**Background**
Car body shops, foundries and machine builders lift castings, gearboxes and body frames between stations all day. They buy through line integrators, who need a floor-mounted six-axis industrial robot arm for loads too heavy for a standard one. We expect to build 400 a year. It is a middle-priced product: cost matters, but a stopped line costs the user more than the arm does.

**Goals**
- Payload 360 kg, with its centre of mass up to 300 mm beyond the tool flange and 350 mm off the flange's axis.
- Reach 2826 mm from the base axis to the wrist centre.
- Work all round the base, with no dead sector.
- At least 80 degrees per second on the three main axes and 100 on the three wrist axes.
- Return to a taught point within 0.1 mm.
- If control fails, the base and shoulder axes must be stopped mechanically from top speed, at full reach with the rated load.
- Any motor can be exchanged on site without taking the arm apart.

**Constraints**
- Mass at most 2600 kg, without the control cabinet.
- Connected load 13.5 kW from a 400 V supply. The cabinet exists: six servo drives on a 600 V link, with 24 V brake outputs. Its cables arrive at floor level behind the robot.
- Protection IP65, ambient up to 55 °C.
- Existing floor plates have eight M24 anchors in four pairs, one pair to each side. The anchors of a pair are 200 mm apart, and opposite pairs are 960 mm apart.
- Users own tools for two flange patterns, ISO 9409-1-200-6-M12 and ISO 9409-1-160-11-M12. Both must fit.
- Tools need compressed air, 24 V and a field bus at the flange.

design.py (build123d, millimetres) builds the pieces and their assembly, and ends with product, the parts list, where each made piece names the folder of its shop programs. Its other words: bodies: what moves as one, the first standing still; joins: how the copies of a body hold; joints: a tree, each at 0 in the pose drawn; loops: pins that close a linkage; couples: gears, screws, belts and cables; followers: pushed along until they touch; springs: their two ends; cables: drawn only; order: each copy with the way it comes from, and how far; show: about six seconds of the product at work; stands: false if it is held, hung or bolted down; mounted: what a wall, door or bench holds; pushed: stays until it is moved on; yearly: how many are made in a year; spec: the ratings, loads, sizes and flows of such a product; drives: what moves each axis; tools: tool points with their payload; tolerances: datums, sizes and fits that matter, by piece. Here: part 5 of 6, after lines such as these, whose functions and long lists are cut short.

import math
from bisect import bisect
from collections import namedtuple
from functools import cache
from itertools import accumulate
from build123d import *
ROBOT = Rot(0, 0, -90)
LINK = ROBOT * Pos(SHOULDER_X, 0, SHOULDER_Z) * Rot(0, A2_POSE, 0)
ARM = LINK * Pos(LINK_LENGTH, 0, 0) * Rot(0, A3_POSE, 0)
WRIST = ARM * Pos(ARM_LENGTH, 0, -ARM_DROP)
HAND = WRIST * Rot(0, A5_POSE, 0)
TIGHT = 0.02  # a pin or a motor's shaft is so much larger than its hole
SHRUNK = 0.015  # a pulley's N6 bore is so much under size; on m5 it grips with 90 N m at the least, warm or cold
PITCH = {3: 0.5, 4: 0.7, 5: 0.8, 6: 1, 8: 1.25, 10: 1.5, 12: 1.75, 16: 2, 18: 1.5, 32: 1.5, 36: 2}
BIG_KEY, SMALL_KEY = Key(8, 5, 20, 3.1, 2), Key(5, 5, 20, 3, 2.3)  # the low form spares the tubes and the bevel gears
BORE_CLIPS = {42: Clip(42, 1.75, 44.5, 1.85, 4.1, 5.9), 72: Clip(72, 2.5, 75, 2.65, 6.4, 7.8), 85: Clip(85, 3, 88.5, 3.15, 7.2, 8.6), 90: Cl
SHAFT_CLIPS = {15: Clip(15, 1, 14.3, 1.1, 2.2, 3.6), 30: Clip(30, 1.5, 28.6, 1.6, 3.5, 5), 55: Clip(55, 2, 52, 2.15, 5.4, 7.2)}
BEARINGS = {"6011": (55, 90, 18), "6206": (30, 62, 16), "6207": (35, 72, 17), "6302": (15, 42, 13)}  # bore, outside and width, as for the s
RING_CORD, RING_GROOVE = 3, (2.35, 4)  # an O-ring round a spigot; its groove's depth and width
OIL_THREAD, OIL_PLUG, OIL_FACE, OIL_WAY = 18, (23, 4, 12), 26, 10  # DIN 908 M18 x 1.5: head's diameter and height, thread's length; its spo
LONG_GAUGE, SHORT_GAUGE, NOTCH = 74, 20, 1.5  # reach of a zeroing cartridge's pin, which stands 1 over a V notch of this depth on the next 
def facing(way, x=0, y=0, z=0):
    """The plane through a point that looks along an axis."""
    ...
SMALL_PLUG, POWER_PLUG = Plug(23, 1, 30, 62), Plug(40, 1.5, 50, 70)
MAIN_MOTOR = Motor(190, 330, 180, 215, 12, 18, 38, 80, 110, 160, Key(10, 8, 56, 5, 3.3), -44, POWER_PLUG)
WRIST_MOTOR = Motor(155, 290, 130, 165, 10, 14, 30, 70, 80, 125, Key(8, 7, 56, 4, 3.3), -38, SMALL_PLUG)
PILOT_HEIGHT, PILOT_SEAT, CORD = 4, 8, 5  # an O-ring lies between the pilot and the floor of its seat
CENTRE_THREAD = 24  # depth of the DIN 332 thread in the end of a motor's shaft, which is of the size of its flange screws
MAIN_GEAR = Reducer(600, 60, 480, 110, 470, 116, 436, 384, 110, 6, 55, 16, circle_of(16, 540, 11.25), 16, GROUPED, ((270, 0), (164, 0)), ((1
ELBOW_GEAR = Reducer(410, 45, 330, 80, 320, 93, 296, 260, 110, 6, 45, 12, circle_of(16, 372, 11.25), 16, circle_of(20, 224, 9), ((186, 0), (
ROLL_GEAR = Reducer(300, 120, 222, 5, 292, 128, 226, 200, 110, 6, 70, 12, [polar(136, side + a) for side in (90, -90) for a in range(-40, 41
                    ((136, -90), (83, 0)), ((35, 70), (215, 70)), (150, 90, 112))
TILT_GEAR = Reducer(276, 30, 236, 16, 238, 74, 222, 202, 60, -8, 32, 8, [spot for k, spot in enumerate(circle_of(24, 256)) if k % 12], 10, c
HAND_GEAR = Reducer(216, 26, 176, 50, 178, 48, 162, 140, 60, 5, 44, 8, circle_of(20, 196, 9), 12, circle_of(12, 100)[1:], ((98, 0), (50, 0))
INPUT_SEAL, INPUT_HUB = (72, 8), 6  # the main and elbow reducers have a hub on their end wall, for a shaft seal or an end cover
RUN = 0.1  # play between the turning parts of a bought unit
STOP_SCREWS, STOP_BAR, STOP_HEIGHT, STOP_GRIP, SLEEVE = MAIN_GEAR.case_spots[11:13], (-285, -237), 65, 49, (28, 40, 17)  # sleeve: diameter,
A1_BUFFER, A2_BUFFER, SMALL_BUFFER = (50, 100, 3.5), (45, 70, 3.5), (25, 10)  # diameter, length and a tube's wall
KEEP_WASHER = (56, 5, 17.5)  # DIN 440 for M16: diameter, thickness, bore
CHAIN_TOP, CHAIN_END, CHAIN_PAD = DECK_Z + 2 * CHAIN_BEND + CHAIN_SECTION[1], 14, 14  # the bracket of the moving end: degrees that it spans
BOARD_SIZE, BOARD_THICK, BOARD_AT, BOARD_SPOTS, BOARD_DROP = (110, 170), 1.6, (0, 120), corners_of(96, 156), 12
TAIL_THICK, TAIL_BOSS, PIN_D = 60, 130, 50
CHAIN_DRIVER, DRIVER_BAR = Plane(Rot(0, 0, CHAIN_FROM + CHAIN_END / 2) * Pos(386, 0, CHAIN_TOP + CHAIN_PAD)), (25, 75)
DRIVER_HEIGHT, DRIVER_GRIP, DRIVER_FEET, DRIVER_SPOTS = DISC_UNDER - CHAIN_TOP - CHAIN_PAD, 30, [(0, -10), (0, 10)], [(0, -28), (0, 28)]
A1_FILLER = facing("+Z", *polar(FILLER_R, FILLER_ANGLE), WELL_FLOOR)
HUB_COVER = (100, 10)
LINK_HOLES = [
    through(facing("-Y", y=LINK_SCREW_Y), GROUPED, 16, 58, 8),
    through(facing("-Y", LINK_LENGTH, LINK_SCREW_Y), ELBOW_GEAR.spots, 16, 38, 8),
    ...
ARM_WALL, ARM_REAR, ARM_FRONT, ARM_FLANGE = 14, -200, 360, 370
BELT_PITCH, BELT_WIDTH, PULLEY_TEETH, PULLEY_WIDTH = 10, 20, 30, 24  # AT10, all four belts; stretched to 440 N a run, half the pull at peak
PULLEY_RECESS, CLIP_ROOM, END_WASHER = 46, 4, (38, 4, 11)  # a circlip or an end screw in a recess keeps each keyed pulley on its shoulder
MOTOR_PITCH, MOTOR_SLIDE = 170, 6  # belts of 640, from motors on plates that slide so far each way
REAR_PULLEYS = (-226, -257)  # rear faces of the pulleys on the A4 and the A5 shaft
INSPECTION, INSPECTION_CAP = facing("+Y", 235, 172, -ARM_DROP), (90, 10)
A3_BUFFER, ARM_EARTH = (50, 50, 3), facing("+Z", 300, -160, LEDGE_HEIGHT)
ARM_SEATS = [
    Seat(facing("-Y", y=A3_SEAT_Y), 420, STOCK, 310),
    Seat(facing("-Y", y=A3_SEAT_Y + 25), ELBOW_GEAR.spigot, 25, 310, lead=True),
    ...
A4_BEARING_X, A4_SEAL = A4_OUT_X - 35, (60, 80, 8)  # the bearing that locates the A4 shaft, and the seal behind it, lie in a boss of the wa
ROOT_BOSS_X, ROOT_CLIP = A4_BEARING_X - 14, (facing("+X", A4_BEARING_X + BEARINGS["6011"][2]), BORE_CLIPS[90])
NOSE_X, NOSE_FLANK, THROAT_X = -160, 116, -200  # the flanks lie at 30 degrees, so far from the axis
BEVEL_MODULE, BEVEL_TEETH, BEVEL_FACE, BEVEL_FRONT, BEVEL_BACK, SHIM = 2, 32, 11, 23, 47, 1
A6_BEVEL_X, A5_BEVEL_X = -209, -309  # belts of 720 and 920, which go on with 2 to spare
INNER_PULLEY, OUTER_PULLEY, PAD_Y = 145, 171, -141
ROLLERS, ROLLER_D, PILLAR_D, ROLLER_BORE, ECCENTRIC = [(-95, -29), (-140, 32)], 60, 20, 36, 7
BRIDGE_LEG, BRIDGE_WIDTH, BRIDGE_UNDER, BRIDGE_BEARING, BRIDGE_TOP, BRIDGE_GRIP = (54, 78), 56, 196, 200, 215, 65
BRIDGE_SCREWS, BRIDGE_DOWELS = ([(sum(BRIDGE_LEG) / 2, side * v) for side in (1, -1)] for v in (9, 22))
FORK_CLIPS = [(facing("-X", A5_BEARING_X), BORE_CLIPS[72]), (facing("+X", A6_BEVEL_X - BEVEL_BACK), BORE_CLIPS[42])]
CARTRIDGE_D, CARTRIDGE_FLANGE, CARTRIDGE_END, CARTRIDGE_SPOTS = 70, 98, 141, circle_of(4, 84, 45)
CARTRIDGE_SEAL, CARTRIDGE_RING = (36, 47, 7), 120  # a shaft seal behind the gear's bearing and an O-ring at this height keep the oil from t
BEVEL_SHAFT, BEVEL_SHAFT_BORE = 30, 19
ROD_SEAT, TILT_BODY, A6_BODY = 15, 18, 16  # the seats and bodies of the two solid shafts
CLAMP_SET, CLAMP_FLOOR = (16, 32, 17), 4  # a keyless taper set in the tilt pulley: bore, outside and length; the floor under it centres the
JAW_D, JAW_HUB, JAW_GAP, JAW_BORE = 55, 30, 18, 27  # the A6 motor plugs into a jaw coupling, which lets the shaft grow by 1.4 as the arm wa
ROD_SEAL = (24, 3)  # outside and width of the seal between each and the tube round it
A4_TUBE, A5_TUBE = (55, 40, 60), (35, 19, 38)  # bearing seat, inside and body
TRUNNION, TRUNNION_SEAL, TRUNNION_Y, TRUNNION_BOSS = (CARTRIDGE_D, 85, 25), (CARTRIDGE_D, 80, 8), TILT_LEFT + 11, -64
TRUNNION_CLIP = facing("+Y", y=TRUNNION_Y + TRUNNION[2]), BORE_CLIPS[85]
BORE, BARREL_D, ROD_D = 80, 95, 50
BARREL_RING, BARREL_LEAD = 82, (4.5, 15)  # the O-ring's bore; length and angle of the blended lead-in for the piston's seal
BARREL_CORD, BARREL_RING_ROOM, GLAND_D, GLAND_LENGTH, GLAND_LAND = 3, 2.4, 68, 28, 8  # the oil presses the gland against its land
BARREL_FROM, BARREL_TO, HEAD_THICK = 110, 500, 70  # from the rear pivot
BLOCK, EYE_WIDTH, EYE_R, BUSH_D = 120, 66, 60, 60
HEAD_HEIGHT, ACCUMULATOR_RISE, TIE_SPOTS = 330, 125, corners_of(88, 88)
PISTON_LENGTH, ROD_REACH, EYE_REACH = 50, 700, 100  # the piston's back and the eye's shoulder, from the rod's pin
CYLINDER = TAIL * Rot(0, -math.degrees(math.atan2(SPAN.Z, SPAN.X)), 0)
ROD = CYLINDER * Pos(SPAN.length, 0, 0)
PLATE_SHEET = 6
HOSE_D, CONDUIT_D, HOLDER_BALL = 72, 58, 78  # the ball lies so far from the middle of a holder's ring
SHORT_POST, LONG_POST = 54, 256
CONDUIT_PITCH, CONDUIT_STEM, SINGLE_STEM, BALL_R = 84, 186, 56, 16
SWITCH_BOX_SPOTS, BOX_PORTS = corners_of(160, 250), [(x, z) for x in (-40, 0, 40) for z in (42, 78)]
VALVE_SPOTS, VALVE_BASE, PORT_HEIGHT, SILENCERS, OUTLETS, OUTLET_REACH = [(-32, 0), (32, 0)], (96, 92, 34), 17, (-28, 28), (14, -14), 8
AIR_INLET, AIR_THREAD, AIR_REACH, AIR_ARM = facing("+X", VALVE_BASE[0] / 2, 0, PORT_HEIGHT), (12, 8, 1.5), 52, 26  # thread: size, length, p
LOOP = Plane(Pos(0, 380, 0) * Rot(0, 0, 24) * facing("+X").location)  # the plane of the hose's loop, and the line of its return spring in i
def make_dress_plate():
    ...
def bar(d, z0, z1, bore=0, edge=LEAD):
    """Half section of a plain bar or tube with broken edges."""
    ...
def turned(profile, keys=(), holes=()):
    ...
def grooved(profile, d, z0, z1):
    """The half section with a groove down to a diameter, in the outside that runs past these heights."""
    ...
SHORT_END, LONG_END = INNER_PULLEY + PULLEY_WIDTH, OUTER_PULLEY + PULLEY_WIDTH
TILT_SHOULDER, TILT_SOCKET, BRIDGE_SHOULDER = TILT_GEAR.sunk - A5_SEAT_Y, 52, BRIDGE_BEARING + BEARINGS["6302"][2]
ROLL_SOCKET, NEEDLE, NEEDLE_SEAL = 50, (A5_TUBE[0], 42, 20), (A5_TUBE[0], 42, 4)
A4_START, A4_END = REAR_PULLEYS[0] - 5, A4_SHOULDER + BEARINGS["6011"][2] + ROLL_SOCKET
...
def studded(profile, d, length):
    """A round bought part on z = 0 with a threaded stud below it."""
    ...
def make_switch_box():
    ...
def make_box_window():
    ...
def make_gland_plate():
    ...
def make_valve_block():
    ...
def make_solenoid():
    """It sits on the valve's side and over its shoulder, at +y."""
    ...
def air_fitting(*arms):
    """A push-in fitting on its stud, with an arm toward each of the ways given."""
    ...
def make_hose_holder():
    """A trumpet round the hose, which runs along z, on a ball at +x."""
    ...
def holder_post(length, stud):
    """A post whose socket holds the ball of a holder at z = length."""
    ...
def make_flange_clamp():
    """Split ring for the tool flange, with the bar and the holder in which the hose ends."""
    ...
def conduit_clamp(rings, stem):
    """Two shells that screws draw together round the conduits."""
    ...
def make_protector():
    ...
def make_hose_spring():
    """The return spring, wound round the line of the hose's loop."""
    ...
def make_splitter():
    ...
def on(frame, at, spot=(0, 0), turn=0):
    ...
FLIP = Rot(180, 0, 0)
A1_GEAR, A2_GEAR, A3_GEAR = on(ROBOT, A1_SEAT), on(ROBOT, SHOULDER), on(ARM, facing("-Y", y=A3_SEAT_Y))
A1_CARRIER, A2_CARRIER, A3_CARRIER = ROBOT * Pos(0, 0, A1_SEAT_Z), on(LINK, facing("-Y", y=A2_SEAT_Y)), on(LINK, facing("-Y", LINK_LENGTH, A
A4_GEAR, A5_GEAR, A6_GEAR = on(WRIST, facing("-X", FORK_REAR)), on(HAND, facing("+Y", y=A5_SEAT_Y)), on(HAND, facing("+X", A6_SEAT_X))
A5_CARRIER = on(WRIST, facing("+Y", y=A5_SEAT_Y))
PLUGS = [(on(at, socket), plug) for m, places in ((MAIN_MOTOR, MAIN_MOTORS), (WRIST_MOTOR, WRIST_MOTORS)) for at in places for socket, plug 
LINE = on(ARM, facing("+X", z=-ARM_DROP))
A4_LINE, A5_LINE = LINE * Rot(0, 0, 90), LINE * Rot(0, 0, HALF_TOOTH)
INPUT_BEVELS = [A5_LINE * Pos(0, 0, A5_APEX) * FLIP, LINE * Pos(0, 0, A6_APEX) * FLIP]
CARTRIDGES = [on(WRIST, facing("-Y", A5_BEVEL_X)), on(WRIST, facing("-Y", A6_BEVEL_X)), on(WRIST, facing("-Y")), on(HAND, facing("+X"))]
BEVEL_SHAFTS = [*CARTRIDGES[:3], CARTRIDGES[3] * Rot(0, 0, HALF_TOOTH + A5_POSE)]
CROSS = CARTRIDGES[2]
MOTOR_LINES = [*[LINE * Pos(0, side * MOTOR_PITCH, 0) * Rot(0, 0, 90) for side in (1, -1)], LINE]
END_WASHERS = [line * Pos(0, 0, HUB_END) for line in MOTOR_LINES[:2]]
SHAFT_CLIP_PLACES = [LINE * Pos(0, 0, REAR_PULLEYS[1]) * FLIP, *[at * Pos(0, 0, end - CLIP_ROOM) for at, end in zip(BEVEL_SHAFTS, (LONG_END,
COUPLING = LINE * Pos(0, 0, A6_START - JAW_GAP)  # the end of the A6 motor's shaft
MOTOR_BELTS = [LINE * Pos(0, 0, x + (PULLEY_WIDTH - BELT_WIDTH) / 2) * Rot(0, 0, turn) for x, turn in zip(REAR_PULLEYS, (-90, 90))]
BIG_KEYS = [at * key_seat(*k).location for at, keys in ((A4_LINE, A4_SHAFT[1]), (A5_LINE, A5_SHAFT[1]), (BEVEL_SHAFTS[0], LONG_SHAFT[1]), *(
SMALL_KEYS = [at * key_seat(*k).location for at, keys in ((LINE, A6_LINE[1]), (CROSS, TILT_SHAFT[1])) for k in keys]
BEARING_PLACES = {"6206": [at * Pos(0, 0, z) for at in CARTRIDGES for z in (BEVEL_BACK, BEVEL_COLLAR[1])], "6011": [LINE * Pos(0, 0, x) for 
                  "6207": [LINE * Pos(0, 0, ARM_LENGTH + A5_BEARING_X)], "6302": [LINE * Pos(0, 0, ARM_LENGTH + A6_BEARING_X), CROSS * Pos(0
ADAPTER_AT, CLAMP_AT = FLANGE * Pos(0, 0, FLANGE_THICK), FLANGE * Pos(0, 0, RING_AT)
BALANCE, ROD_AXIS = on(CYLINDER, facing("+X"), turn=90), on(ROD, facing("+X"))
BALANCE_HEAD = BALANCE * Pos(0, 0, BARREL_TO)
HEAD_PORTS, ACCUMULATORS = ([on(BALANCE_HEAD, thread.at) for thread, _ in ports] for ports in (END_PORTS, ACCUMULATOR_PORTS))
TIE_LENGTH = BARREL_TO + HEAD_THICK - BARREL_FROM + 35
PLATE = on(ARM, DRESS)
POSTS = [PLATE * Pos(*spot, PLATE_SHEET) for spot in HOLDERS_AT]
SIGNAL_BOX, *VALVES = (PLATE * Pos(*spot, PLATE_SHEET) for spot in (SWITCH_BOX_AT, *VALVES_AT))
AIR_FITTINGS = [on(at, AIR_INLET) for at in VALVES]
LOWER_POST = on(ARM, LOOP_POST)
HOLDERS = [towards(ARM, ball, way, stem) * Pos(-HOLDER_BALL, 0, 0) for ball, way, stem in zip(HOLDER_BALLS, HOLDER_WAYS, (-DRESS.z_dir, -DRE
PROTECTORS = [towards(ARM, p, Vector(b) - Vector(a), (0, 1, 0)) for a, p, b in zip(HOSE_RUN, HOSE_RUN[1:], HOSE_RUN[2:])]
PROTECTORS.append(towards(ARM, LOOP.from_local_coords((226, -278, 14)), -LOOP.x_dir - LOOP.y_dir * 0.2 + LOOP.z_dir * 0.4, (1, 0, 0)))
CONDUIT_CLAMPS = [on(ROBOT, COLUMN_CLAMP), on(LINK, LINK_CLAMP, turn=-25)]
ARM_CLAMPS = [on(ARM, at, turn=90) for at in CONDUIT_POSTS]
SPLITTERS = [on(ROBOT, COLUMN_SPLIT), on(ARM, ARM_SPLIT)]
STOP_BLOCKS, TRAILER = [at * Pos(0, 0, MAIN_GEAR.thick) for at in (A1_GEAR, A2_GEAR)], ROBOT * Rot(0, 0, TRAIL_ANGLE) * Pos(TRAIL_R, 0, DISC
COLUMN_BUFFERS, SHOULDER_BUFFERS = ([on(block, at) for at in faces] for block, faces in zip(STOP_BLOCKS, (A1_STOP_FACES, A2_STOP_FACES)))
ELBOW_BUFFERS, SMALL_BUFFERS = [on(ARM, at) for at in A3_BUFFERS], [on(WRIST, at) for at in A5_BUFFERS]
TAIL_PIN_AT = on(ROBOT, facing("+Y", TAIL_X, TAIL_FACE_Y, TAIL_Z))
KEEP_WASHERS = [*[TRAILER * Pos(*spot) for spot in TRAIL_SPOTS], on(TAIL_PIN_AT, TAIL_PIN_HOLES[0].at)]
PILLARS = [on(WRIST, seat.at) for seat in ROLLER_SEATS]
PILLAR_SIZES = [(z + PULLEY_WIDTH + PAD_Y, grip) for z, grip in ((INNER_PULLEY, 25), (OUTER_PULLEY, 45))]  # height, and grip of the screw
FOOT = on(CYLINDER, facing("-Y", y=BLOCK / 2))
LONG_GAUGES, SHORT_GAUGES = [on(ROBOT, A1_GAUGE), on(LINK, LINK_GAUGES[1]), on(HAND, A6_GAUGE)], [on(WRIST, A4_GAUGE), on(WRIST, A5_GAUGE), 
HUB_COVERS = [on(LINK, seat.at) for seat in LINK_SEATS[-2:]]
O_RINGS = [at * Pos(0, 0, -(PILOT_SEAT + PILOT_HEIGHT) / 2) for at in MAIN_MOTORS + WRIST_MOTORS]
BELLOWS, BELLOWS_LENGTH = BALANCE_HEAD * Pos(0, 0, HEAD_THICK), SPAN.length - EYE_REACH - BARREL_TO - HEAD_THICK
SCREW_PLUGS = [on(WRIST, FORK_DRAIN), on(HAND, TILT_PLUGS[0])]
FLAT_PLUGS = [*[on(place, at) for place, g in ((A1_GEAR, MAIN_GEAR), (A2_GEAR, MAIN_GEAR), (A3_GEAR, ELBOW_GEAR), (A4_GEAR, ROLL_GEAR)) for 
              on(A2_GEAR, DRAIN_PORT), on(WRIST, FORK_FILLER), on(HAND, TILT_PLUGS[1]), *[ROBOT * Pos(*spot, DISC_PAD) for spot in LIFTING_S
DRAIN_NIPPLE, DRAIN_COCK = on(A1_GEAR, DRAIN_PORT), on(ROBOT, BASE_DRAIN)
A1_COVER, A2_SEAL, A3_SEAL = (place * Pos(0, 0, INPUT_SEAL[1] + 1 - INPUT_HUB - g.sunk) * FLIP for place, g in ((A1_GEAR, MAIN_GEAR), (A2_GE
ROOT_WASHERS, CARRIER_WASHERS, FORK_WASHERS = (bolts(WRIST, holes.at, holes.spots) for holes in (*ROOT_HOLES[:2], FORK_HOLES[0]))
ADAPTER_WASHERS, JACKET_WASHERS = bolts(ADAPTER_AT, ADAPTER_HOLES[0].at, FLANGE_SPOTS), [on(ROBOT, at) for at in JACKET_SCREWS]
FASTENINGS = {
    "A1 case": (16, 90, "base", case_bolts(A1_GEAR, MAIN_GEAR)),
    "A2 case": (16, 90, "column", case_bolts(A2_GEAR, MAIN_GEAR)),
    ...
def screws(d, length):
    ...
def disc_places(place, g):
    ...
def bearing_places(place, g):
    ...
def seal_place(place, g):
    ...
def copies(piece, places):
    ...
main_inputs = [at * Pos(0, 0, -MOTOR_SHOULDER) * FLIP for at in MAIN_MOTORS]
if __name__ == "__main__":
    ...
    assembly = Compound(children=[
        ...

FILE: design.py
        *copies(servo_plug(SMALL_PLUG), [at for at, plug in PLUGS if plug is SMALL_PLUG]),  # Servo plug
        *copies(o_ring(MAIN_MOTOR.pilot - 2 * CORD, CORD), O_RINGS[:3]),  # Main motor O-ring
        *copies(o_ring(WRIST_MOTOR.pilot - 2 * CORD, CORD), O_RINGS[3:]),  # Wrist motor O-ring

        *copies(reducer_case(MAIN_GEAR), [A1_GEAR, A2_GEAR]),  # Main reducer case
        *copies(reducer_carrier(MAIN_GEAR), [A1_CARRIER, A2_CARRIER]),  # Main reducer carrier
        *copies(reducer_disc(MAIN_GEAR), disc_places(A1_CARRIER, MAIN_GEAR) + disc_places(A2_CARRIER, MAIN_GEAR)),  # Main cycloid disc
        *copies(reducer_bearing(MAIN_GEAR), bearing_places(A1_GEAR, MAIN_GEAR) + bearing_places(A2_GEAR, MAIN_GEAR)),  # Main output bearing
        *copies(reducer_seal(MAIN_GEAR), [seal_place(at, MAIN_GEAR) for at in (A1_GEAR, A2_GEAR)]),  # Main output seal
        *copies(reducer_input(MAIN_GEAR, 306, MAIN_MOTOR.shaft, 76, MAIN_MOTOR.key), main_inputs[:2]),  # Main input gear
        A3_GEAR * reducer_case(ELBOW_GEAR),  # Elbow reducer case-1
        A3_CARRIER * reducer_carrier(ELBOW_GEAR),  # Elbow reducer carrier-1
        *copies(reducer_disc(ELBOW_GEAR), disc_places(A3_CARRIER, ELBOW_GEAR)),  # Elbow cycloid disc
        *copies(reducer_bearing(ELBOW_GEAR), bearing_places(A3_GEAR, ELBOW_GEAR)),  # Elbow output bearing
        seal_place(A3_GEAR, ELBOW_GEAR) * reducer_seal(ELBOW_GEAR),  # Elbow output seal-1
        main_inputs[2] * reducer_input(ELBOW_GEAR, 400, MAIN_MOTOR.shaft, 76, MAIN_MOTOR.key, hub=52, neck=(83, 226)),  # Elbow input gear-1
        A4_GEAR * reducer_case(ROLL_GEAR),  # Roll reducer case-1
        A4_GEAR * reducer_carrier(ROLL_GEAR),  # Roll reducer carrier-1
        *copies(reducer_disc(ROLL_GEAR), disc_places(A4_GEAR, ROLL_GEAR)),  # Roll cycloid disc
        *copies(reducer_bearing(ROLL_GEAR), bearing_places(A4_GEAR, ROLL_GEAR)),  # Roll output bearing
        seal_place(A4_GEAR, ROLL_GEAR) * reducer_seal(ROLL_GEAR),  # Roll output seal-1
        A4_LINE * Pos(0, 0, A4_END - ROLL_SOCKET) * reducer_input(ROLL_GEAR, 148, A4_TUBE[0], ROLL_SOCKET, BIG_KEY, A4_TUBE[1]),  # Roll input gear-1
        A5_GEAR * reducer_case(TILT_GEAR),  # Tilt reducer case-1
        A5_CARRIER * reducer_carrier(TILT_GEAR),  # Tilt reducer carrier-1
        *copies(reducer_disc(TILT_GEAR), disc_places(A5_CARRIER, TILT_GEAR)),  # Tilt cycloid disc
        *copies(reducer_bearing(TILT_GEAR), bearing_places(A5_GEAR, TILT_GEAR)),  # Tilt output bearing
        seal_place(A5_GEAR, TILT_GEAR) * reducer_seal(TILT_GEAR),  # Tilt output seal-1
        CROSS * Pos(0, 0, TILT_SHOULDER) * FLIP * reducer_input(TILT_GEAR, 76, ROD_SEAT, TILT_SOCKET, SMALL_KEY),  # Tilt input gear-1
        A6_GEAR * reducer_case(HAND_GEAR),  # Hand reducer case-1
        A6_GEAR * reducer_carrier(HAND_GEAR),  # Hand reducer carrier-1
        *copies(reducer_disc(HAND_GEAR), disc_places(A6_GEAR, HAND_GEAR)),  # Hand cycloid disc
        *copies(reducer_bearing(HAND_GEAR), bearing_places(A6_GEAR, HAND_GEAR)),  # Hand output bearing
        seal_place(A6_GEAR, HAND_GEAR) * reducer_seal(HAND_GEAR),  # Hand output seal-1
        BEVEL_SHAFTS[3] * Pos(0, 0, CARTRIDGE_END + 1) * reducer_input(HAND_GEAR, 108, BEVEL_SHAFT, SHORT_END - CARTRIDGE_END - 1, BIG_KEY),  # Hand input gear-1
        A2_SEAL * lip_seal(MAIN_GEAR.bore, *INPUT_SEAL),  # A2 input seal-1
        A3_SEAL * lip_seal(ELBOW_GEAR.bore, *INPUT_SEAL),  # A3 input seal-1
        *copies(make_oil_plug(), FLAT_PLUGS),  # Flat screw plug
        on(ROBOT, A1_FILLER) * oil_fitting([(11, 10), (11, 400), (16, 402), (16, 416)], 14),  # Filler pipe-1
        DRAIN_NIPPLE * oil_fitting([(7, 10), (7, 34)]),  # Drain nipple-1
        DRAIN_COCK * oil_fitting([(12, 10), (12, 30), (9, 32), (9, 40)], 8),  # Drain cock-1

        A4_LINE * make_a4_shaft(),  # A4 drive shaft-1
        A5_LINE * make_a5_shaft(),  # A5 drive shaft-1
        LINE * make_a6_shaft(),  # A6 drive shaft-1
        A4_LINE * Pos(0, 0, REAR_PULLEYS[0]) * pulley(A4_TUBE[0], BIG_KEY, 0, 64, flanged=True, front=ARM_REAR - REAR_PULLEYS[0]),  # A4 shaft pulley-1
        A5_LINE * Pos(0, 0, REAR_PULLEYS[1]) * pulley(BEVEL_SHAFT - SHRUNK, BIG_KEY, flanged=True),  # A5 shaft pulley-1
        MOTOR_LINES[0] * Pos(0, 0, REAR_PULLEYS[0]) * motor_pulley(0),  # A4 motor pulley-1
        MOTOR_LINES[1] * Pos(0, 0, REAR_PULLEYS[1]) * motor_pulley(1),  # A5 motor pulley-1
        *copies(washer(*END_WASHER), END_WASHERS),  # Shaft end washer
        *copies(belt(MOTOR_PITCH), MOTOR_BELTS),  # Motor belt
        COUPLING * jaw_hub(WRIST_MOTOR.shaft, WRIST_MOTOR.key),  # Coupling motor hub-1
        COUPLING * make_spider(),  # Coupling spider-1
        COUPLING * Pos(0, 0, JAW_GAP) * FLIP * jaw_hub(ROD_SEAT - TIGHT),  # Coupling shaft hub-1
        LINE * Pos(0, 0, NEEDLE_END - NEEDLE[2]) * turned(bar(NEEDLE[1] + TIGHT, 0, NEEDLE[2], NEEDLE[0] + 0.06, 0.3)),  # Needle bearing-1
        LINE * Pos(0, 0, NEEDLE_END - NEEDLE[2]) * FLIP * lip_seal(*NEEDLE_SEAL),  # Needle bearing seal-1
        on(WRIST, facing("-X", ROOT_BOSS_X + 4 + A4_SEAL[2])) * lip_seal(*A4_SEAL),  # A4 shaft seal-1
        LINE * Pos(0, 0, A5_START + ROD_SEAL[1]) * FLIP * lip_seal(A6_BODY, *ROD_SEAL),  # A6 shaft seal-1
        CROSS * Pos(0, 0, SHORT_END - ROD_SEAL[1]) * lip_seal(TILT_BODY, *ROD_SEAL),  # Tilt shaft seal-1
        *copies(turned(bar(STEADY[1] + 2 * TIGHT, 0, STEADY[2], STEADY[0] + RUN, 0.4)), [LINE * Pos(0, 0, x) for x in (A5_START + STEADY_DEPTH - STEADY[2], A5_END - STEADY_DEPTH)]),  # Steady bush
        on(WRIST, FORK_CLIPS[0][0]) * bore_clip(BORE_CLIPS[72]),  # Circlip 72-1
        *copies(bore_clip(BORE_CLIPS[42]), [on(WRIST, FORK_CLIPS[1][0]), on(CROSS, BRIDGE_CLIP[0])]),  # Circlip 42
        on(HAND, TRUNNION_CLIP[0]) * bore_clip(BORE_CLIPS[85]),  # Circlip 85-1
        on(WRIST, ROOT_CLIP[0]) * bore_clip(BORE_CLIPS[90]),  # Circlip 90-1
        LINE * Pos(0, 0, REAR_PULLEYS[0]) * FLIP * shaft_clip(SHAFT_CLIPS[55]),  # Shaft circlip 55-1
        *copies(shaft_clip(SHAFT_CLIPS[30]), SHAFT_CLIP_PLACES),  # Shaft circlip 30
        CROSS * Pos(0, 0, BRIDGE_SHOULDER) * shaft_clip(SHAFT_CLIPS[15]),  # Shaft circlip 15-1
        *copies(turned(bar(BEVEL_SHAFT_BORE + 0.6, 0, 6)), [BEVEL_SHAFTS[k] * Pos(0, 0, BEVEL_FRONT) for k in (0, 1, 3)]),  # Shaft sealing cap
        *copies(make_cartridge(), CARTRIDGES),  # Bearing cartridge
        *copies(lip_seal(*CARTRIDGE_SEAL), [at * Pos(0, 0, SEAL_FLOOR - CARTRIDGE_SEAL[2]) for at in CARTRIDGES]),  # Cartridge seal
        *copies(o_ring(65, RING_CORD), [at * Pos(0, 0, CARTRIDGE_RING + RING_GROOVE[1] / 2) for at in CARTRIDGES]),  # Cartridge O-ring
        BEVEL_SHAFTS[0] * make_long_bevel_shaft(),  # Long bevel shaft-1
        *copies(make_short_bevel_shaft(), BEVEL_SHAFTS[1:]),  # Short bevel shaft
        CROSS * make_tilt_shaft(),  # Tilt shaft-1
        BEVEL_SHAFTS[0] * make_pulley_spacer(),  # Pulley spacer-1
        *copies(bevel_gear(BEVEL_SHAFT, BIG_KEY, 50), [*BEVEL_SHAFTS, INPUT_BEVELS[0]]),  # Bevel gear
        INPUT_BEVELS[1] * bevel_gear(ROD_SEAT, SMALL_KEY, 28, 0),  # A6 input bevel gear-1
        *copies(washer(42, SHIM, BEVEL_SHAFT + RUN), [at * Pos(0, 0, BEVEL_BACK - SHIM) for at in (*BEVEL_SHAFTS, INPUT_BEVELS[0])]),  # Gear shim
        *copies(washer(21, SHIM, ROD_SEAT + RUN), [INPUT_BEVELS[1] * Pos(0, 0, BEVEL_BACK - SHIM), LINE * Pos(0, 0, A6_SHOULDER), CROSS * Pos(0, 0, BRIDGE_BEARING - SHIM)]),  # Small shim
        *copies(pulley(BEVEL_SHAFT - SHRUNK, BIG_KEY, PULLEY_BOSS, 39, front=PULLEY_WIDTH - CLIP_ROOM), [at * Pos(0, 0, z) for at, z in zip(BEVEL_SHAFTS, (OUTER_PULLEY, INNER_PULLEY))]),  # Pulley
        CROSS * Pos(0, 0, INNER_PULLEY) * pulley(BEVEL_SHAFT - SHRUNK, BIG_KEY, PULLEY_BOSS, 39, flanged=True, front=PULLEY_WIDTH - CLIP_ROOM),  # Cross pulley-1
        CROSS * Pos(0, 0, OUTER_PULLEY) * pulley(CLAMP_SET[0] + TIGHT, flanged=True, front=CLAMP_FLOOR, recess=CLAMP_SET[1]),  # Tilt pulley-1
        CROSS * Pos(0, 0, OUTER_PULLEY + CLAMP_FLOOR) * make_clamping_set(),  # Clamping set-1
        CROSS * Pos(0, 0, OUTER_PULLEY + 2) * belt(-A5_BEVEL_X, ROLLERS[1]),  # A5 belt-1
        CROSS * Pos(0, 0, SHORT_END - 2) * FLIP * belt(-A6_BEVEL_X, ROLLERS[0]),  # A6 belt-1
        PILLARS[0] * roller_pillar(*PILLAR_SIZES[0]),  # Short roller pillar-1
        PILLARS[1] * roller_pillar(*PILLAR_SIZES[1]),  # Long roller pillar-1
        *copies(turned(bar(ROLLER_D, 0, PULLEY_WIDTH, ROLLER_BORE + RUN, 0.5)), [at * Pos(-ECCENTRIC, 0, height - PULLEY_WIDTH) for at, (height, _) in zip(PILLARS, PILLAR_SIZES)]),  # Tension roller
        CROSS * make_pulley_bridge(),  # Pulley bridge-1
        CROSS * Pos(*BRIDGE_DOWELS[0], BRIDGE_FOOT - 12) * turned(bar(6, 0, 20, edge=0.6)),  # Bridge dowel-1
        CROSS * Pos(*BRIDGE_DOWELS[1], BRIDGE_FOOT - 12) * Rot(0, 0, 90) * diamond_pin(6, 20, 12),  # Bridge clocking pin-1
        *copies(parallel_key(BIG_KEY), BIG_KEYS),  # Key 8
        *copies(parallel_key(SMALL_KEY), SMALL_KEYS),  # Key 5
        *copies(bearing_ring("6206", False), BEARING_PLACES["6206"]),  # Cartridge bearing inner ring
        *copies(bearing_ring("6206", True), BEARING_PLACES["6206"]),  # Cartridge bearing outer ring
        *copies(bearing_ring("6011", False), BEARING_PLACES["6011"]),  # A4 shaft bearing inner ring
        *copies(bearing_ring("6011", True), BEARING_PLACES["6011"]),  # A4 shaft bearing outer ring
        *copies(bearing_ring("6207", False), BEARING_PLACES["6207"]),  # A5 shaft bearing inner ring
        *copies(bearing_ring("6207", True), BEARING_PLACES["6207"]),  # A5 shaft bearing outer ring
        *copies(bearing_ring("6302", False), BEARING_PLACES["6302"]),  # Solid shaft bearing inner ring
        *copies(bearing_ring("6302", True), BEARING_PLACES["6302"]),  # Solid shaft bearing outer ring
        on(HAND, facing("+Y", y=TRUNNION_Y)) * turned(bar(TRUNNION[1], 0, TRUNNION[2], TRUNNION[0] + 0.03, 0.5)),  # Trunnion bearing-1
        on(HAND, facing("-Y", y=TRUNNION_Y)) * lip_seal(*TRUNNION_SEAL),  # Trunnion seal-1
        *copies(turned(bar(INPUT_SEAL[0] + 4 * TIGHT, 0, 9)), [on(WRIST, facing("+X", NOSE_X - 9)), A1_COVER]),  # End cover
        *copies(hexagon(22, 9, 0, (16, 10)), SCREW_PLUGS),  # Screw plug
        STOP_BLOCKS[0] * make_a1_stop(),  # A1 stop block-1
        STOP_BLOCKS[1] * make_a2_stop(),  # A2 stop block-1
        *copies(turned(bar(SLEEVE[0], -SLEEVE[1] / 2, SLEEVE[1] / 2, SLEEVE[2])), [at * Pos(*spot) for at in STOP_BLOCKS for spot in STOP_SCREWS]),  # Dowel sleeve
        TRAILER * make_trailing_slider(),  # Trailing slider-1
        *copies(washer(*KEEP_WASHER), KEEP_WASHERS),  # Keep washer
        *copies(crumple_buffer(*A1_BUFFER, 10, 16), COLUMN_BUFFERS),  # Column buffer
        *copies(crumple_buffer(*A2_BUFFER, 8, 10), SHOULDER_BUFFERS),  # Shoulder buffer
        *copies(crumple_buffer(*A3_BUFFER, 10, 18, sleeved=True), ELBOW_BUFFERS),  # Elbow buffer
        *copies(studded(bar(SMALL_BUFFER[0], 0, SMALL_BUFFER[1])[1:], 6, 8), SMALL_BUFFERS),  # Small buffer

        *copies(gauge_cartridge(LONG_GAUGE), LONG_GAUGES),  # Zeroing cartridge
        *copies(gauge_cartridge(SHORT_GAUGE), SHORT_GAUGES),  # Short zeroing cartridge
        on(ARM, ARM_SEATS[-1].at) * turned(bar(INSPECTION_CAP[0] + 4 * TIGHT, 0, INSPECTION_CAP[1])),  # Inspection cap-1
        *copies(turned(bar(HUB_COVER[0] + 4 * TIGHT, 0, HUB_COVER[1])), HUB_COVERS),  # Hub cover

        FOOT * make_cylinder_foot(),  # Cylinder foot-1
        on(FOOT, FOOT_VENT) * hexagon(14, 8, 0, (10, 9)),  # Breather-1
        BALANCE_HEAD * Pos(0, 0, 8 + BARREL_RING_ROOM / 2) * o_ring(BARREL_RING, BARREL_CORD),  # Barrel O-ring-1
        ROD_AXIS * Pos(0, 0, PISTON_FRONT - RING_SEAT[1] / 2) * o_ring(ROD_THREAD - 4, 3),  # Piston O-ring-1
        HEAD_PORTS[1] * hexagon(24, 24, 0, (OIL_THREAD, OIL_PLUG[2])),  # Filling valve-1
        BALANCE * make_barrel(),  # Cylinder barrel-1
        BALANCE_HEAD * make_cylinder_head(),  # Cylinder head-1
        *copies(turned(bar(12, -TIE_LENGTH, 0, edge=0.6)), [BALANCE_HEAD * Pos(*spot, HEAD_THICK + 15) for spot in TIE_SPOTS]),  # Tie rod
        *copies(hexagon(18, 10.8, 12), [BALANCE_HEAD * Pos(*spot, HEAD_THICK) for spot in TIE_SPOTS]),  # Tie rod nut
        BALANCE_HEAD * Pos(0, 0, GLAND_FROM) * turned(grooved(bar(GLAND_D + 2 * TIGHT, 0, GLAND_LENGTH, ROD_D + RUN, 0.5), GLAND_D - 2 * RING_GROOVE[0], 12, 12 + RING_GROOVE[1])),  # Rod gland-1
        BALANCE_HEAD * Pos(0, 0, GLAND_FROM + 12 + RING_GROOVE[1] / 2) * o_ring(63, RING_CORD),  # Gland O-ring-1
        *copies(studded([(16, 0), (16, 22), (72, 42, 50), (72, 224, 58), (14, 236), (14, 250), (0, 250)], OIL_THREAD, OIL_PLUG[2]), ACCUMULATORS),  # Accumulator
        HEAD_PORTS[0] * studded([(12, 0), (12, 18), (31, 20), (31, 44), (33, 44), (33, 50), (0, 50)], OIL_THREAD, OIL_PLUG[2]),  # Pressure gauge-1
        ROD_AXIS * make_piston_rod(),  # Piston rod-1
        ROD_AXIS * make_piston(),  # Piston-1
        ROD_AXIS * turned(bar(BORE + 1.2, PISTON_SEAL[0], sum(PISTON_SEAL[:2]), PISTON_SEAL[2], 0.5)),  # Piston seal-1
        on(ROD, facing("-Y", y=EYE_WIDTH / 2)) * make_rod_eye(),  # Rod eye-1
        BELLOWS * bellows(BELLOWS_LENGTH),  # Rod bellows-1
        *copies(turned(bar(BUSH_D + 3 * TIGHT, 0, EYE_WIDTH, PIN_D + 0.1, 0.5)), [on(at, facing("-Y", y=EYE_WIDTH / 2)) for at in (CYLINDER, ROD)]),  # Eye bush
        TAIL_PIN_AT * make_tail_pin(),  # Tail pin-1
        on(LINK, LINK_HOLES[2].at) * make_lever_pin(),  # Lever pin-1

        PLATE * make_dress_plate(),  # Dress plate-1
        SIGNAL_BOX * make_switch_box(),  # Signal box-1
        SIGNAL_BOX * make_box_window(),  # Signal box window-1
        SIGNAL_BOX * make_gland_plate(),  # Signal box gland plate-1
        *copies(make_valve_block(), VALVES),  # Valve block
        *copies(make_solenoid(), [at * Rot(0, 0, turn) for at in VALVES for turn in (0, 180)]),  # Valve solenoid
        AIR_FITTINGS[0] * air_fitting("+X"),  # Air elbow-1
        AIR_FITTINGS[1] * air_fitting("+X", "-X"),  # Air tee-1
        *copies(holder_post(SHORT_POST, 20), POSTS),  # Holder post
        *copies(hexagon(18, 10.8, 12), [at * Pos(0, 0, -PLATE_SHEET) * FLIP for at in POSTS]),  # Post nut
        LOWER_POST * holder_post(LONG_POST, 20),  # Long holder post-1
        *copies(make_hose_holder(), HOLDERS),  # Hose holder
        CLAMP_AT * make_flange_clamp(),  # Flange clamp-1
        on(ARM, LOOP) * make_hose_spring(),  # Hose return spring-1
        *copies(make_protector(), PROTECTORS[:1]),  # Hose marker ring
        *copies(make_protector(), PROTECTORS[1:]),  # Hose protector
        *copies(conduit_clamp(2, CONDUIT_STEM), CONDUIT_CLAMPS),  # Double conduit clamp
        *copies(conduit_clamp(1, SINGLE_STEM), ARM_CLAMPS),  # Conduit clamp
        *copies(turned(bar(CONDUIT_D + 12, 0, 10, CONDUIT_D + 2, 1.5)), [on(at, facing("+X", 20, 0, SINGLE_STEM)) for at in ARM_CLAMPS]),  # Conduit end ring
        *copies(make_splitter(), SPLITTERS),  # Harness splitter

        *screws(16, 140),  # Screw M16x140
        *screws(16, 90),  # Screw M16x90
        *screws(16, 65),  # Screw M16x65
        *screws(16, 25),  # Screw M16x25 with locking patch
        *screws(12, 70),  # Screw M12x70
        *screws(12, 50),  # Screw M12x50
        *screws(12, 40),  # Screw M12x40
        *screws(12, 35),  # Screw M12x35 with locking patch
        *screws(10, 80),  # Screw M10x80
        *screws(10, 50),  # Screw M10x50
        *screws(10, 35),  # Screw M10x35
        *screws(10, 30),  # Screw M10x30
        *screws(10, 25),  # Screw M10x25 with locking patch
        *screws(8, 80),  # Screw M8x80
        *screws(8, 60),  # Screw M8x60
        *screws(8, 45),  # Screw M8x45
        *screws(8, 40),  # Screw M8x40
        *screws(8, 20),  # Screw M8x20 with locking patch
        *screws(6, 50),  # Screw M6x50
        *screws(6, 35),  # Screw M6x35
        *screws(6, 16),  # Screw M6x16 with locking patch
        *screws(6, 10),  # Screw M6x10 with locking patch
        *screws(4, 10),  # Screw M4x10
        *screws(4, 8),  # Screw M4x8 with locking patch
    ])


# ---------------------------------------------------------------- the product
def n(piece, *numbers):
    return [f"{piece}-{k}" for k in numbers or (1,)]


def screw_name(d, length):
    """Screws with too short a grip to keep their preload are locked."""
    return f"Screw M{d}x{length}" + " with locking patch" * ((d, length) in ((16, 25), (12, 35), (10, 25), (8, 20), (6, 16), (6, 10), (4, 8)))


def screws_of(joint):
    d, length, _, places = FASTENINGS[joint]
    before = list(FASTENINGS.values())[:list(FASTENINGS).index(joint)]
    first = sum(len(f[3]) for f in before if f[:2] == (d, length))
    return n(screw_name(d, length), *range(first + 1, first + len(places) + 1))


def point(place, *p):
    return [round(v, 3) for v in (place * Pos(*(p or (0, 0, 0)))).position]


def way(place, *v):
    return [round(c, 6) for c in (place * Pos(*(v or (0, 0, 1)))).position - place.position]


def made(folder, material, finish, **more):
    return {"folder": folder, "material": material, "finish": finish, **more}


def bought(name, grams, finish="bright steel", material="steel", **more):
    return {"bought": name, "grams": grams, "finish": finish, "material": material, **more}


def female(d, start, end, pitch=None):
    return {"male": False, "d": d, "pitch": pitch or PITCH[d], "from": list(start), "to": list(end)}


def stud(d, length, pitch=None):
    return [{"male": True, "d": d, "pitch": pitch or PITCH[d], "from": [0, 0, 0], "to": [0, 0, -length]}]


def motor_pieces(kind, m, name, grams):
    looks = [("case", BLACK, "aluminium"), ("stator", "copper", "steel"), ("rotor", "bright steel", "steel"), ("brake", "blackened steel", "steel"), ("resolver", "brass", "steel")]
    parts = {f"{kind} motor {part}": bought(name, g, finish, material) for (part, finish, material), g in zip(looks, grams)}
    parts[f"{kind} motor case"]["threads"] = [{"male": True, "d": plug.thread, "pitch": plug.pitch, "from": list(at.origin), "to": list(at.offset(-18).origin)} for at, plug in motor_sockets(m)]
    parts[f"{kind} motor rotor"]["threads"] = [female(m.screw, (0, 0, -m.shaft_length), (0, 0, CENTRE_THREAD - m.shaft_length))]
    return {**parts, f"{kind} motor O-ring": {"bought": f"ORING {m.pilot - 2 * CORD}x{CORD}", "material": "rubber FKM", "finish": "black rubber"}}


def reducer_pieces(kind, g, name, grams, finish):
    carrier, case = ([female(d, a, b) for a, b, d in group] for group in reducer_threads(g))
    return {f"{kind} reducer case": bought(name, grams[0], finish, threads=case), f"{kind} reducer carrier": bought(name, grams[1], threads=carrier), f"{kind} cycloid disc": bought(name, grams[2]),
            f"{kind} output bearing": bought(name, grams[3]), f"{kind} output seal": bought(name, grams[4], "black rubber", "rubber FKM"), f"{kind} input gear": bought(name, grams[5])}


def bearing_pieces(kind, size, grams):
    name = "sealed ball bearing {}, {} x {} x {}".format(size, *BEARINGS[size])
    return {f"{kind} bearing inner ring": bought(name, round(0.35 * grams)), f"{kind} bearing outer ring": bought(name, round(0.65 * grams))}


def seal(sizes, grams):
    return bought("radial shaft seal {:g} x {:g} x {:g}, FKM".format(*sizes), grams, "black rubber", "rubber FKM")


def clip_piece(name, clip, grams):
    return bought(f"{name} {clip.d} x {clip.thick}, groove {clip.groove} x {clip.slot}", grams, "blackened steel", "spring steel", flexible=True)


def timing_belt(length):
    return bought(f"timing belt AT10, {BELT_WIDTH} wide, {length} long, steel cords", round(0.125 * length), "#8c8672 plastic", "TPU", flexible=True)


def case_side(kind, k=1):
    return n(f"{kind} reducer case", k) + n(f"{kind} output bearing", 2 * k - 1, 2 * k) + n(f"{kind} output seal", k)


def carrier_side(kind, k=1):
    return n(f"{kind} reducer carrier", k) + n(f"{kind} cycloid disc", 2 * k - 1, 2 * k)


def motor_side(kind, k):
    return [f"{kind} motor {part}-{k}" for part in ("case", "stator", "brake", "resolver")]


def rings(kind, *numbers):
    return n(f"{kind} bearing inner ring", *numbers) + n(f"{kind} bearing outer ring", *numbers)


ORANGE, BLACK = "#e8601a paint", "#17181a paint"
IRON, ALLOY, STEEL = "ductile iron", "aluminium A356", "alloy steel 42CrMo4"
MITRE = "straight bevel gear, mitre, module 2, 32 teeth, case-hardened and ground, bore {} with keyway"
PULLEY, KEYED = "steel timing pulley AT10, 30 teeth, for a belt of 20, {}, bore {}", f"{BEVEL_SHAFT} N6 with keyway"
CHAIN = "circular energy chain 86 x 58, bend radius 145, 1930 long, self-supporting over 110 degrees, with shelves, separators and steel end brackets"
JAW_COUPLING = "of a backlash-free jaw coupling, size 24, 60 N m and 120 at peak"
ROLLER = "belt tension roller 60 x 24 with sealed bearings on an eccentric pillar, for an M8 screw"
CONTROL_BOX, VALVE = "control box 290 x 200 x 128 with window lid, field bus terminals and six glands", "5/2 double solenoid valve 24 V on its sub-base, with two silencers"
END_CLAMP = "end clamp for conduit 58 on an M12 stem"
PIECES = {
    "Base frame": made("base_frame", IRON, ORANGE),
    "Jacket": made("jacket", "steel DC01", BLACK),
    "Jacket plate": made("jacket_plate", "steel DC01", BLACK),
    "Connector box": made("connector_box", ALLOY, ORANGE),
    "Box lid": made("box_lid", "aluminium 5052-H32", ORANGE),
    "Chain shelf": made("chain_shelf", "stainless steel 304", "stainless steel"),
    "Chain driver": made("chain_driver", "aluminium 6061-T6", "aluminium"),
    "Resolver board": made("resolver_board", "FR4", "green"),
    "Rotating column": made("rotating_column", IRON, ORANGE),
    "Link arm": made("link_arm", IRON, ORANGE),
    "Arm housing": made("arm_housing", ALLOY, ORANGE),
    "Gear case": made("gear_case", ALLOY, ORANGE),
    "Motor hood": made("motor_hood", "ABS", "#2a2b2e plastic"),
    "Wrist root": made("wrist_root", ALLOY, ORANGE),
    "Wrist fork": made("wrist_fork", ALLOY, ORANGE),
    "Belt cover": made("belt_cover", ALLOY, ORANGE),
    "Centring cap": made("centring_cap", "aluminium 6061-T6", ORANGE),
    "Tilt housing": made("tilt_housing", ALLOY, ORANGE),
    "Tool flange": made("tool_flange", STEEL, "bright steel"),
    "Tool adapter": made("tool_adapter", "aluminium 6061-T6", BLACK),
    "A4 drive shaft": made("a4_drive_shaft", STEEL, "bright steel"),
    "A5 drive shaft": made("a5_drive_shaft", STEEL, "bright steel"),
    "A6 drive shaft": made("a6_drive_shaft", "hardened shaft steel", "bright steel"),
    "Motor plate": made("motor_plate", "aluminium 6061-T6", ORANGE),
    "Pulley bridge": made("pulley_bridge", "aluminium 6061-T6", "aluminium"),
    "Belt window cover": made("belt_window_cover", "aluminium 5052-H32", ORANGE),
    "Bearing cartridge": made("bearing_cartridge", "steel C45", "bright steel"),
    "Long bevel shaft": made("long_bevel_shaft", STEEL, "bright steel"),
    "Short bevel shaft": made("short_bevel_shaft", STEEL, "bright steel"),
    "Tilt shaft": made("tilt_shaft", STEEL, "bright steel"),
    "Pulley spacer": made("pulley_spacer", "steel C45", "bright steel"),
    "Cylinder foot": made("cylinder_foot", IRON, BLACK, threads=[female(12, FOOT_END.from_local_coords(s), FOOT_END.from_local_coords((*s, -24))) for s in TIE_SPOTS]),
    "Cylinder barrel": made("cylinder_barrel", "structural steel S355", BLACK),
    "Cylinder head": made("cylinder_head", "steel C45", BLACK),
    "Piston rod": made("piston_rod", STEEL, "chrome", threads=[{"male": True, "d": ROD_THREAD, "pitch": 2, "from": [0, 0, z], "to": [0, 0, z + w * (ROD_END - 5)]} for z, w in ((PISTON_FRONT - ROD_END, 1), (ROD_END - EYE_REACH, -1))]),
    "Piston": made("piston", "steel C45", "bright steel", threads=[female(ROD_THREAD, (0, 0, -ROD_REACH), (0, 0, PISTON_FRONT - RING_SEAT[1]), 2)]),
    "Rod eye": made("rod_eye", "steel C45", BLACK, threads=[female(ROD_THREAD, EYE_END.origin, EYE_END.offset(-ROD_END - 2).origin, 2)]),
    "Tail pin": made("tail_pin", STEEL, "bright steel"),
    "Lever pin": made("lever_pin", STEEL, "bright steel"),
    "A1 stop block": made("a1_stop_block", STEEL, "blackened steel"),
    "A2 stop block": made("a2_stop_block", "steel C45", "blackened steel"),
    "Trailing slider": made("trailing_slider", STEEL, "blackened steel"),
    "Dress plate": made("dress_plate", "aluminium 5052-H32", "dark grey paint"),

    **motor_pieces("Main", MAIN_MOTOR, "AC servo motor 190 square, 7.5 kW, 48 N m stall, 130 N m peak, 3000 rpm, with resolver and 24 V spring brake 120 N m", (9500, 13500, 11500, 3200, 300)),
    **motor_pieces("Wrist", WRIST_MOTOR, "AC servo motor 155 square, 4 kW, 22 N m stall, 55 N m peak, 3000 rpm, with resolver and 24 V spring brake 26 N m", (5600, 6600, 5600, 1700, 300)),
    **{name: bought(f"keyed circular servo plug M{plug.thread}, screened, 800 V {amperes} A", grams, "dark grey paint", "zinc", threads=[female(plug.thread, (0, 0, -14), (0, 0, 0), plug.pitch)])
       for name, plug, amperes, grams in (("Power plug", POWER_PLUG, 75, 380), ("Servo plug", SMALL_PLUG, 30, 130))},
    **reducer_pieces("Main", MAIN_GEAR, "two-stage cycloidal reducer 600, 11000 N m, with its main bearings for 40000 N m tilting moment", (82000, 58000, 13000, 5200, 150, 4200), "bright steel"),
    **reducer_pieces("Elbow", ELBOW_GEAR, "two-stage cycloidal reducer 410, 8500 N m, with its main bearings for 17000 N m tilting moment", (31000, 23000, 5200, 2100, 90, 4300), ORANGE),
    **reducer_pieces("Roll", ROLL_GEAR, "hollow cycloidal reducer 300, 161 to 1, 2700 N m, with its main bearings for 8000 N m tilting moment", (21000, 10500, 4500, 950, 40, 2200), ORANGE),
    **reducer_pieces("Tilt", TILT_GEAR, "cycloidal reducer 276, 161 to 1, 2700 N m, with its main bearings for 6000 N m tilting moment", (9000, 9500, 3200, 600, 40, 380), ORANGE),
    **reducer_pieces("Hand", HAND_GEAR, "cycloidal reducer 216, 115 to 1, 1600 N m, with its main bearings for 4500 N m tilting moment", (6500, 4800, 1600, 500, 30, 1000), ORANGE),
    "Bevel gear": bought(MITRE.format(BEVEL_SHAFT), 290), "A6 input bevel gear": bought(MITRE.format(ROD_SEAT), 240),
    "Gear shim": bought("shim ring DIN 988 30 x 42, chosen from 0.5 to 1.5 thick", 5), "Small shim": bought("shim ring DIN 988 15 x 21, chosen from 0.5 to 1.5 thick", 1.3),
    **{name: bought(PULLEY.format(form, bore), grams, "blackened steel") for name, form, bore, grams in (
        ("Pulley", "with boss and recess", KEYED, 1060), ("Cross pulley", "with flanges, boss and recess", KEYED, 1100), ("Tilt pulley", "with flanges", "16 H7, opened to 32 H8", 1130),
        ("A4 shaft pulley", "with flanges and boss", "55 H6 with keyway", 830), ("A5 shaft pulley", "with flanges", KEYED, 1120), ("A4 motor pulley", "with a hub of 55 and a recess", KEYED, 1480), ("A5 motor pulley", "with hubs of 24 and 17", KEYED, 1460))},
    "Clamping set": bought("keyless taper clamping set 16 x 32 x 17, four M4 at 5 N m, 90 N m", 75), "Shaft end washer": bought("shaft end washer 11 x 38 x 4, hardened", 32, "blackened steel"),
    "Coupling motor hub": bought(f"steel hub, bore 30 with keyway, {JAW_COUPLING}", 440), "Coupling spider": bought(f"spider of 98 Shore A {JAW_COUPLING}", 18, "#b0261c plastic", "TPU"),
    "Coupling shaft hub": bought(f"steel clamping ring hub, bore 15, gripping with 90 N m, {JAW_COUPLING}", 530),
    "Hardened washer": bought("hardened washer ISO 7089 M12, 13 x 24 x 2.5, 300 HV", 6.3, "#c8531a paint"), "Small hardened washer": bought("hardened washer ISO 7092 M12, 13 x 20 x 2, 300 HV", 2.8, "#c8531a paint"),
    "Tension roller": bought(ROLLER, 260), "Short roller pillar": bought(ROLLER, 180), "Long roller pillar": bought(ROLLER, 220),
    "Steady bush": bought("self-lubricating solid bronze bush 16 x 20 x 20", 19, "bronze", "bronze"),
    **{f"Circlip {d}": clip_piece("bore circlip DIN 472", clip, round(d * d / 260)) for d, clip in BORE_CLIPS.items()},
    **{f"Shaft circlip {d}": clip_piece("shaft circlip DIN 471", clip, round(d * d / 270, 1)) for d, clip in SHAFT_CLIPS.items()},
    "Shaft sealing cap": bought(f"rubber-covered sealing cap {BEVEL_SHAFT_BORE} x 6", 3, "black rubber", "rubber NBR"),
    "Cartridge seal": seal(CARTRIDGE_SEAL, 9), "A6 shaft seal": seal((A6_BODY, *ROD_SEAL), 1.6), "Tilt shaft seal": seal((TILT_BODY, *ROD_SEAL), 1.2),
    "Needle bearing seal": seal(NEEDLE_SEAL, 3), "A4 shaft seal": seal(A4_SEAL, 28), "Trunnion seal": seal(TRUNNION_SEAL, 17),
    "A2 input seal": seal((MAIN_GEAR.bore, *INPUT_SEAL), 22), "A3 input seal": seal((ELBOW_GEAR.bore, *INPUT_SEAL), 24),
    "Cartridge O-ring": {"bought": f"ORING 65x{RING_CORD}", "material": "rubber FKM", "finish": "black rubber"},
    "A5 belt": timing_belt(920), "A6 belt": timing_belt(720), "Motor belt": timing_belt(640),
    "Key 8": bought("parallel key DIN6885-3 A 8 x 5 x 20", 6), "Key 5": bought("parallel key DIN6885 A 5 x 5 x 20", 4),
    **bearing_pieces("Cartridge", "6206", 200), **bearing_pieces("A4 shaft", "6011", 390), **bearing_pieces("A5 shaft", "6207", 290), **bearing_pieces("Solid shaft", "6302", 82),
    "Needle bearing": bought("drawn cup needle bearing HK3520, 35 x 42 x 20", 44), "Trunnion bearing": bought("needle roller bearing NK70/25, 70 x 85 x 25", 260),
    "End cover": bought("steel sealing end cover 72 x 9, coated", 40, "dark grey paint"), "Inspection cap": bought("steel sealing end cover 90 x 10, zinc plated", 70, "zinc steel"),
    "Screw plug": bought("magnetic screw plug M16 with sealing ring", 40, "zinc steel", threads=stud(16, 10)),
    **{name: bought(kind.format(f"M{OIL_THREAD} x 1.5"), grams, "zinc steel", threads=stud(OIL_THREAD, OIL_PLUG[2])) for name, kind, grams in (
        ("Flat screw plug", "screw plug DIN 908 {} with sealing ring", 32), ("Filler pipe", "oil filler pipe {}, 400 long, with vented dipstick cap and sealing ring", 520),
        ("Drain nipple", "hose nipple {} for an oil hose of 12, with sealing ring and clip", 65), ("Drain cock", "oil drain valve {} with cap, sealing ring and a hose tail of 12", 130))},
    "Dowel sleeve": bought("hardened dowel sleeve 28 x 17 x 40", 122), "Clocking pin": bought("diamond locating pin 10 x 24", 13), "Bridge dowel": {"bought": "ISO2338 6x20"}, "Bridge clocking pin": bought("diamond locating pin 6 x 20", 4), "Plate washer": {"bought": "ISO7089 M10"},
    "Column buffer": bought("steel crumple tube buffer 50 x 3.5 x 100 with M10 stud, 190 kN over 65, 12.3 kJ", 530, "blackened steel", threads=stud(10, 16)),
    "Shoulder buffer": bought("steel crumple tube buffer 45 x 3.5 x 70 with M8 stud, 190 kN over 44, 8.3 kJ", 355, "blackened steel", threads=stud(8, 10)),
    "Elbow buffer": bought("steel crumple tube buffer 50 x 50 in a black sleeve, with M10 stud, 100 kN over 32, 3.2 kJ", 330, "black rubber", threads=stud(10, 18)),
    "Small buffer": bought("polyurethane stop buffer 25 x 10 with M6 stud", 12, "black rubber", threads=stud(6, 8)),
    "Keep washer": bought("large washer DIN440 M16, 17.5 x 56 x 5", 87, "zinc steel"),
    "Zeroing cartridge": bought(f"gauge cartridge M10 with cap and a sprung pin of {LONG_GAUGE} reach", 25, "blackened steel", threads=stud(10, 10)),
    "Short zeroing cartridge": bought(f"gauge cartridge M10 with cap and a sprung pin of {SHORT_GAUGE} reach", 19, "blackened steel", threads=stud(10, 10)),
    "Hub cover": bought("steel sealing end cover 100 x 10, coated", 90, "dark grey paint"),
    "Rod bellows": bought("rubber bellows for a rod of 50, 150 long closed, 460 free", 260, "black rubber", "rubber CR"),
    "Flange dowel": bought("diamond locating pin 12 x 24", 18), "Case dowel": {"bought": "ISO2338 10x30"}, "Case diamond pin": bought("diamond locating pin 10 x 30", 15),
    "Hood collar bush": bought("flanged compression limiter M8, 12 x 4, flange 24 x 2", 8, "zinc steel"),
    "Tie rod": {"bought": f"ROD M12x{TIE_LENGTH}"}, "Tie rod nut": {"bought": "ISO4032 M12"},  # grade 10.9, drawn to 45 kN each against 31 kN from the oil
    "Post nut": {"bought": "ISO4032 M12"},
    "Barrel O-ring": {"bought": f"ORING {BARREL_RING}x{BARREL_CORD}", "material": "rubber NBR", "finish": "black rubber"},
    "Piston O-ring": {"bought": f"ORING {ROD_THREAD - 4}x3", "material": "rubber NBR", "finish": "black rubber"},
    "Breather": bought("sintered breather plug M10", 12, "brass", "brass", threads=stud(10, 9)),
    "Filling valve": bought("filling and drain coupling with a check valve that the screwed-on hose opens, cap and sealing ring, M18 x 1.5, 400 bar", 85, "zinc steel", threads=stud(OIL_THREAD, OIL_PLUG[2])),
    "Rod gland": bought("bronze rod guide 50 x 68 x 28 with rod seal, wiper and O-ring groove, 400 bar", 390, "bronze", "bronze"),
    "Gland O-ring": {"bought": f"ORING 63x{RING_CORD}", "material": "rubber NBR", "finish": "black rubber"},
    "Piston seal": bought("piston seal with guide band 80 x 70 x 10, 400 bar", 15, "black rubber", "rubber NBR"),
    "Eye bush": bought("maintenance-free plain bearing bush 50 x 60 x 66", 450, "bronze", "bronze"),
    "Accumulator": bought("diaphragm accumulator 2 l, 350 bar, nitrogen charge 140 bar, with burst disc, M18 x 1.5 stud with sealing ring", 8700, BLACK, threads=stud(OIL_THREAD, OIL_PLUG[2])),
    "Pressure gauge": bought("pressure gauge 63, 0 to 400 bar, back entry M18 x 1.5 with sealing ring", 230, "stainless steel", threads=stud(OIL_THREAD, OIL_PLUG[2])),
    "Standoff": bought("hexagon standoff M4 x 12, tapped through", 3, "brass", "brass", threads=[female(4, (0, 0, 0), (0, 0, BOARD_DROP))]),
    "Motor cable socket": bought("keyed panel socket M40 for one motor and its brake, 800 V 75 A", 260, "nickel", "zinc", threads=stud(40, 26, 1.5)),
    "Wrist cable socket": bought("keyed panel socket M50 for three motors and their brakes, 800 V 35 A", 420, "nickel", "aluminium", threads=stud(50, 26, 1.5)),
    "Data cable socket": bought("keyed panel socket M25 for data, 24 V and air", 90, "nickel", "zinc", threads=stud(25, 22, 1.5)),
    "Motor socket nut": bought("lock nut M40 x 1.5", 32, "nickel", "brass", threads=[female(40, (0, 0, 0), (0, 0, 7), 1.5)]),
    "Wrist socket nut": bought("lock nut M50 x 1.5", 50, "nickel", "brass", threads=[female(50, (0, 0, 0), (0, 0, 7), 1.5)]),
    "Data socket nut": bought("lock nut M25 x 1.5", 14, "nickel", "brass", threads=[female(25, (0, 0, 0), (0, 0, 6), 1.5)]),
    "Cable gland": bought("cable gland M32 x 1.5 for cables of 18 to 25", 90, "nickel", "brass", threads=stud(32, 12, 1.5)),
    "Motor cable gland": bought("cable gland M32 x 1.5 for cables of 15 to 21", 92, "nickel", "brass", threads=stud(32, 12, 1.5)),
    "Resolver cable gland": bought("cable gland M32 x 1.5 for cables of 11 to 17", 95, "nickel", "brass", threads=stud(32, 12, 1.5)),
    "Energy chain": bought(CHAIN, 3640, "black plastic", "PA6"),
    "Chain end bracket": bought(CHAIN, 800, "zinc steel", threads=[female(8, CHAIN_DRIVER.from_local_coords(spot), CHAIN_DRIVER.from_local_coords((*spot, -CHAIN_PAD))) for spot in DRIVER_FEET]),
    "Shelf screw": {"bought": "ISO10642 M5x12"}, "Jacket washer": bought("large washer ISO7093 M6, 6.4 x 18 x 1.6", 2.8, "zinc steel"),
    "Cable transit": bought("split cable entry frame with six rubber inserts and strain relief, IP65", 260, "black plastic", "PA6"),
    "Grommet": bought("rubber grommet for a 40 mm hole, 40 x 32, 2 mm panel", 7, "black rubber", "rubber", flexible=True),
    "Lid gasket": bought("closed-cell EPDM foam gasket, 7 x 3, endless", 5, "black rubber", "foam"),
    "Bonded seal M8": bought("bonded seal M8, 8.7 x 14 x 1, nitrile", 1, "zinc steel"), "Bonded seal M4": bought("bonded seal M4, 4.5 x 7 x 1, nitrile", 0.2, "zinc steel"),
    "Lid earth stud": {"bought": "STUD M6x16"}, "Lid earth nut": {"bought": "ISO4032 M6"}, "Clinch nut": {"bought": "CLINCH M6"},
    "Earth stud": bought("earth stud M6 with serrated washer and nut", 8, "brass", "brass", threads=stud(6, 10)),
    "Harness splitter": bought("potted harness splitter box, power and resolver leads", 600, "black plastic", "PA6"),
    "Signal box": bought(CONTROL_BOX, 3900, "#cfcfc6 paint", threads=[female(6, (*s, 0), (*s, 14)) for s in SWITCH_BOX_SPOTS]),
    "Signal box window": bought(CONTROL_BOX, 60, "#4a4640 plastic", "PC"), "Signal box gland plate": bought(CONTROL_BOX, 140, "black plastic", "PA6"),
    "Valve block": bought(VALVE, 1000, "#8d9094 paint", "aluminium", threads=[*[female(6, (*s, 0), (*s, 14)) for s in VALVE_SPOTS], female(AIR_THREAD[0], AIR_INLET.origin, AIR_INLET.offset(-AIR_THREAD[1] - 2).origin, AIR_THREAD[2])]),
    "Valve solenoid": bought(VALVE, 150, "black plastic"),
    **{f"Air {form}": bought(f"swivelling push-in {form} M12 x 1.5 for tube 10, long", grams, "black plastic", "PA6", threads=stud(*AIR_THREAD)) for form, grams in (("elbow", 32), ("tee", 38))},
    "Hose holder": bought("swivel trumpet holder for hose 70 on its post", 420, "black plastic", "PA6"),
    "Holder post": bought("swivel trumpet holder for hose 70 on its post", 330, "blackened steel", threads=stud(12, 20)),
    "Long holder post": bought("swivel trumpet holder for hose 70 on its post", 900, "blackened steel", threads=stud(12, 20)),
    "Flange clamp": bought("split clamp ring for a 240 flange with bar and end holder for hose 70", 2400, "#303236 paint", "aluminium"),
    "Hose return spring": bought("compression return spring for hose 70, wire 5, 1200 long when free", 1500, "blackened steel", "spring steel"),
    "Hose protector": bought("ball protector for hose 70", 110, "black plastic", "PA6"),
    "Hose marker ring": bought("sliding ring for hose 70", 110, "#1f4fae plastic", "PA6"),
    "Double conduit clamp": bought("double clamp for conduit 58 on an M12 stem", 620, "black plastic", "PA6", threads=stud(12, 20)),
    "Conduit clamp": bought(END_CLAMP, 260, "black plastic", "PA6", threads=stud(12, 20)), "Conduit end ring": bought(END_CLAMP, 27, "aluminium", "aluminium"),
    **{screw_name(d, length): {"bought": f"ISO4762 M{d}x{length}", "finish": "#c8531a paint" if d >= 8 and length >= 40 or (d, length) == (6, 35) else "blackened steel"} for d, length, _, _ in FASTENINGS.values()},
}

WASHER_COUNTS = [1, *[1 + count for count in accumulate(map(len, (ROOT_WASHERS, CARRIER_WASHERS, ADAPTER_WASHERS)))]]
ROOT_WASHER_NAMES, CARRIER_WASHER_NAMES, ADAPTER_WASHER_NAMES = (n("Hardened washer", *range(first, end)) for first, end in zip(WASHER_COUNTS, WASHER_COUNTS[1:]))
FORK_WASHER_NAMES = n("Small hardened washer", *range(1, len(FORK_WASHERS) + 1))
DRESS_UNITS = n("Signal box") + n("Signal box window") + n("Signal box gland plate") + n("Valve block", 1, 2) + n("Valve solenoid", 1, 2, 3, 4)
END_CLAMPS, AIR_FITTING_NAMES = n("Conduit clamp", 1, 2) + n("Conduit end ring", 1, 2), n("Air elbow") + n("Air tee")
BODIES = {
    "base": n("Base frame") + case_side("Main", 1),
    "column": n("Rotating column") + carrier_side("Main", 1) + case_side("Main", 2) + motor_side("Main", 1) + motor_side("Main", 2) + n("Power plug", 1, 2) + n("Servo plug", 1, 2) + n("A2 stop block") + n("Dowel sleeve", 3, 4) + n("Shoulder buffer", 1, 2)
    + n("Tail pin") + n("Keep washer", 3) + n("Earth stud", 3) + n("Double conduit clamp") + n("Harness splitter") + n("Chain end bracket") + n("Chain driver") + n("Cable transit")
    + n("Main motor O-ring", 1, 2) + n("A2 input seal") + n("Filler pipe") + n("Flat screw plug", 3, 4, 9, *range(12, 18)) + n("Zeroing cartridge") + n("Clocking pin", 2, 3),
    "A1 stop": n("Trailing slider") + n("Keep washer", 1, 2),
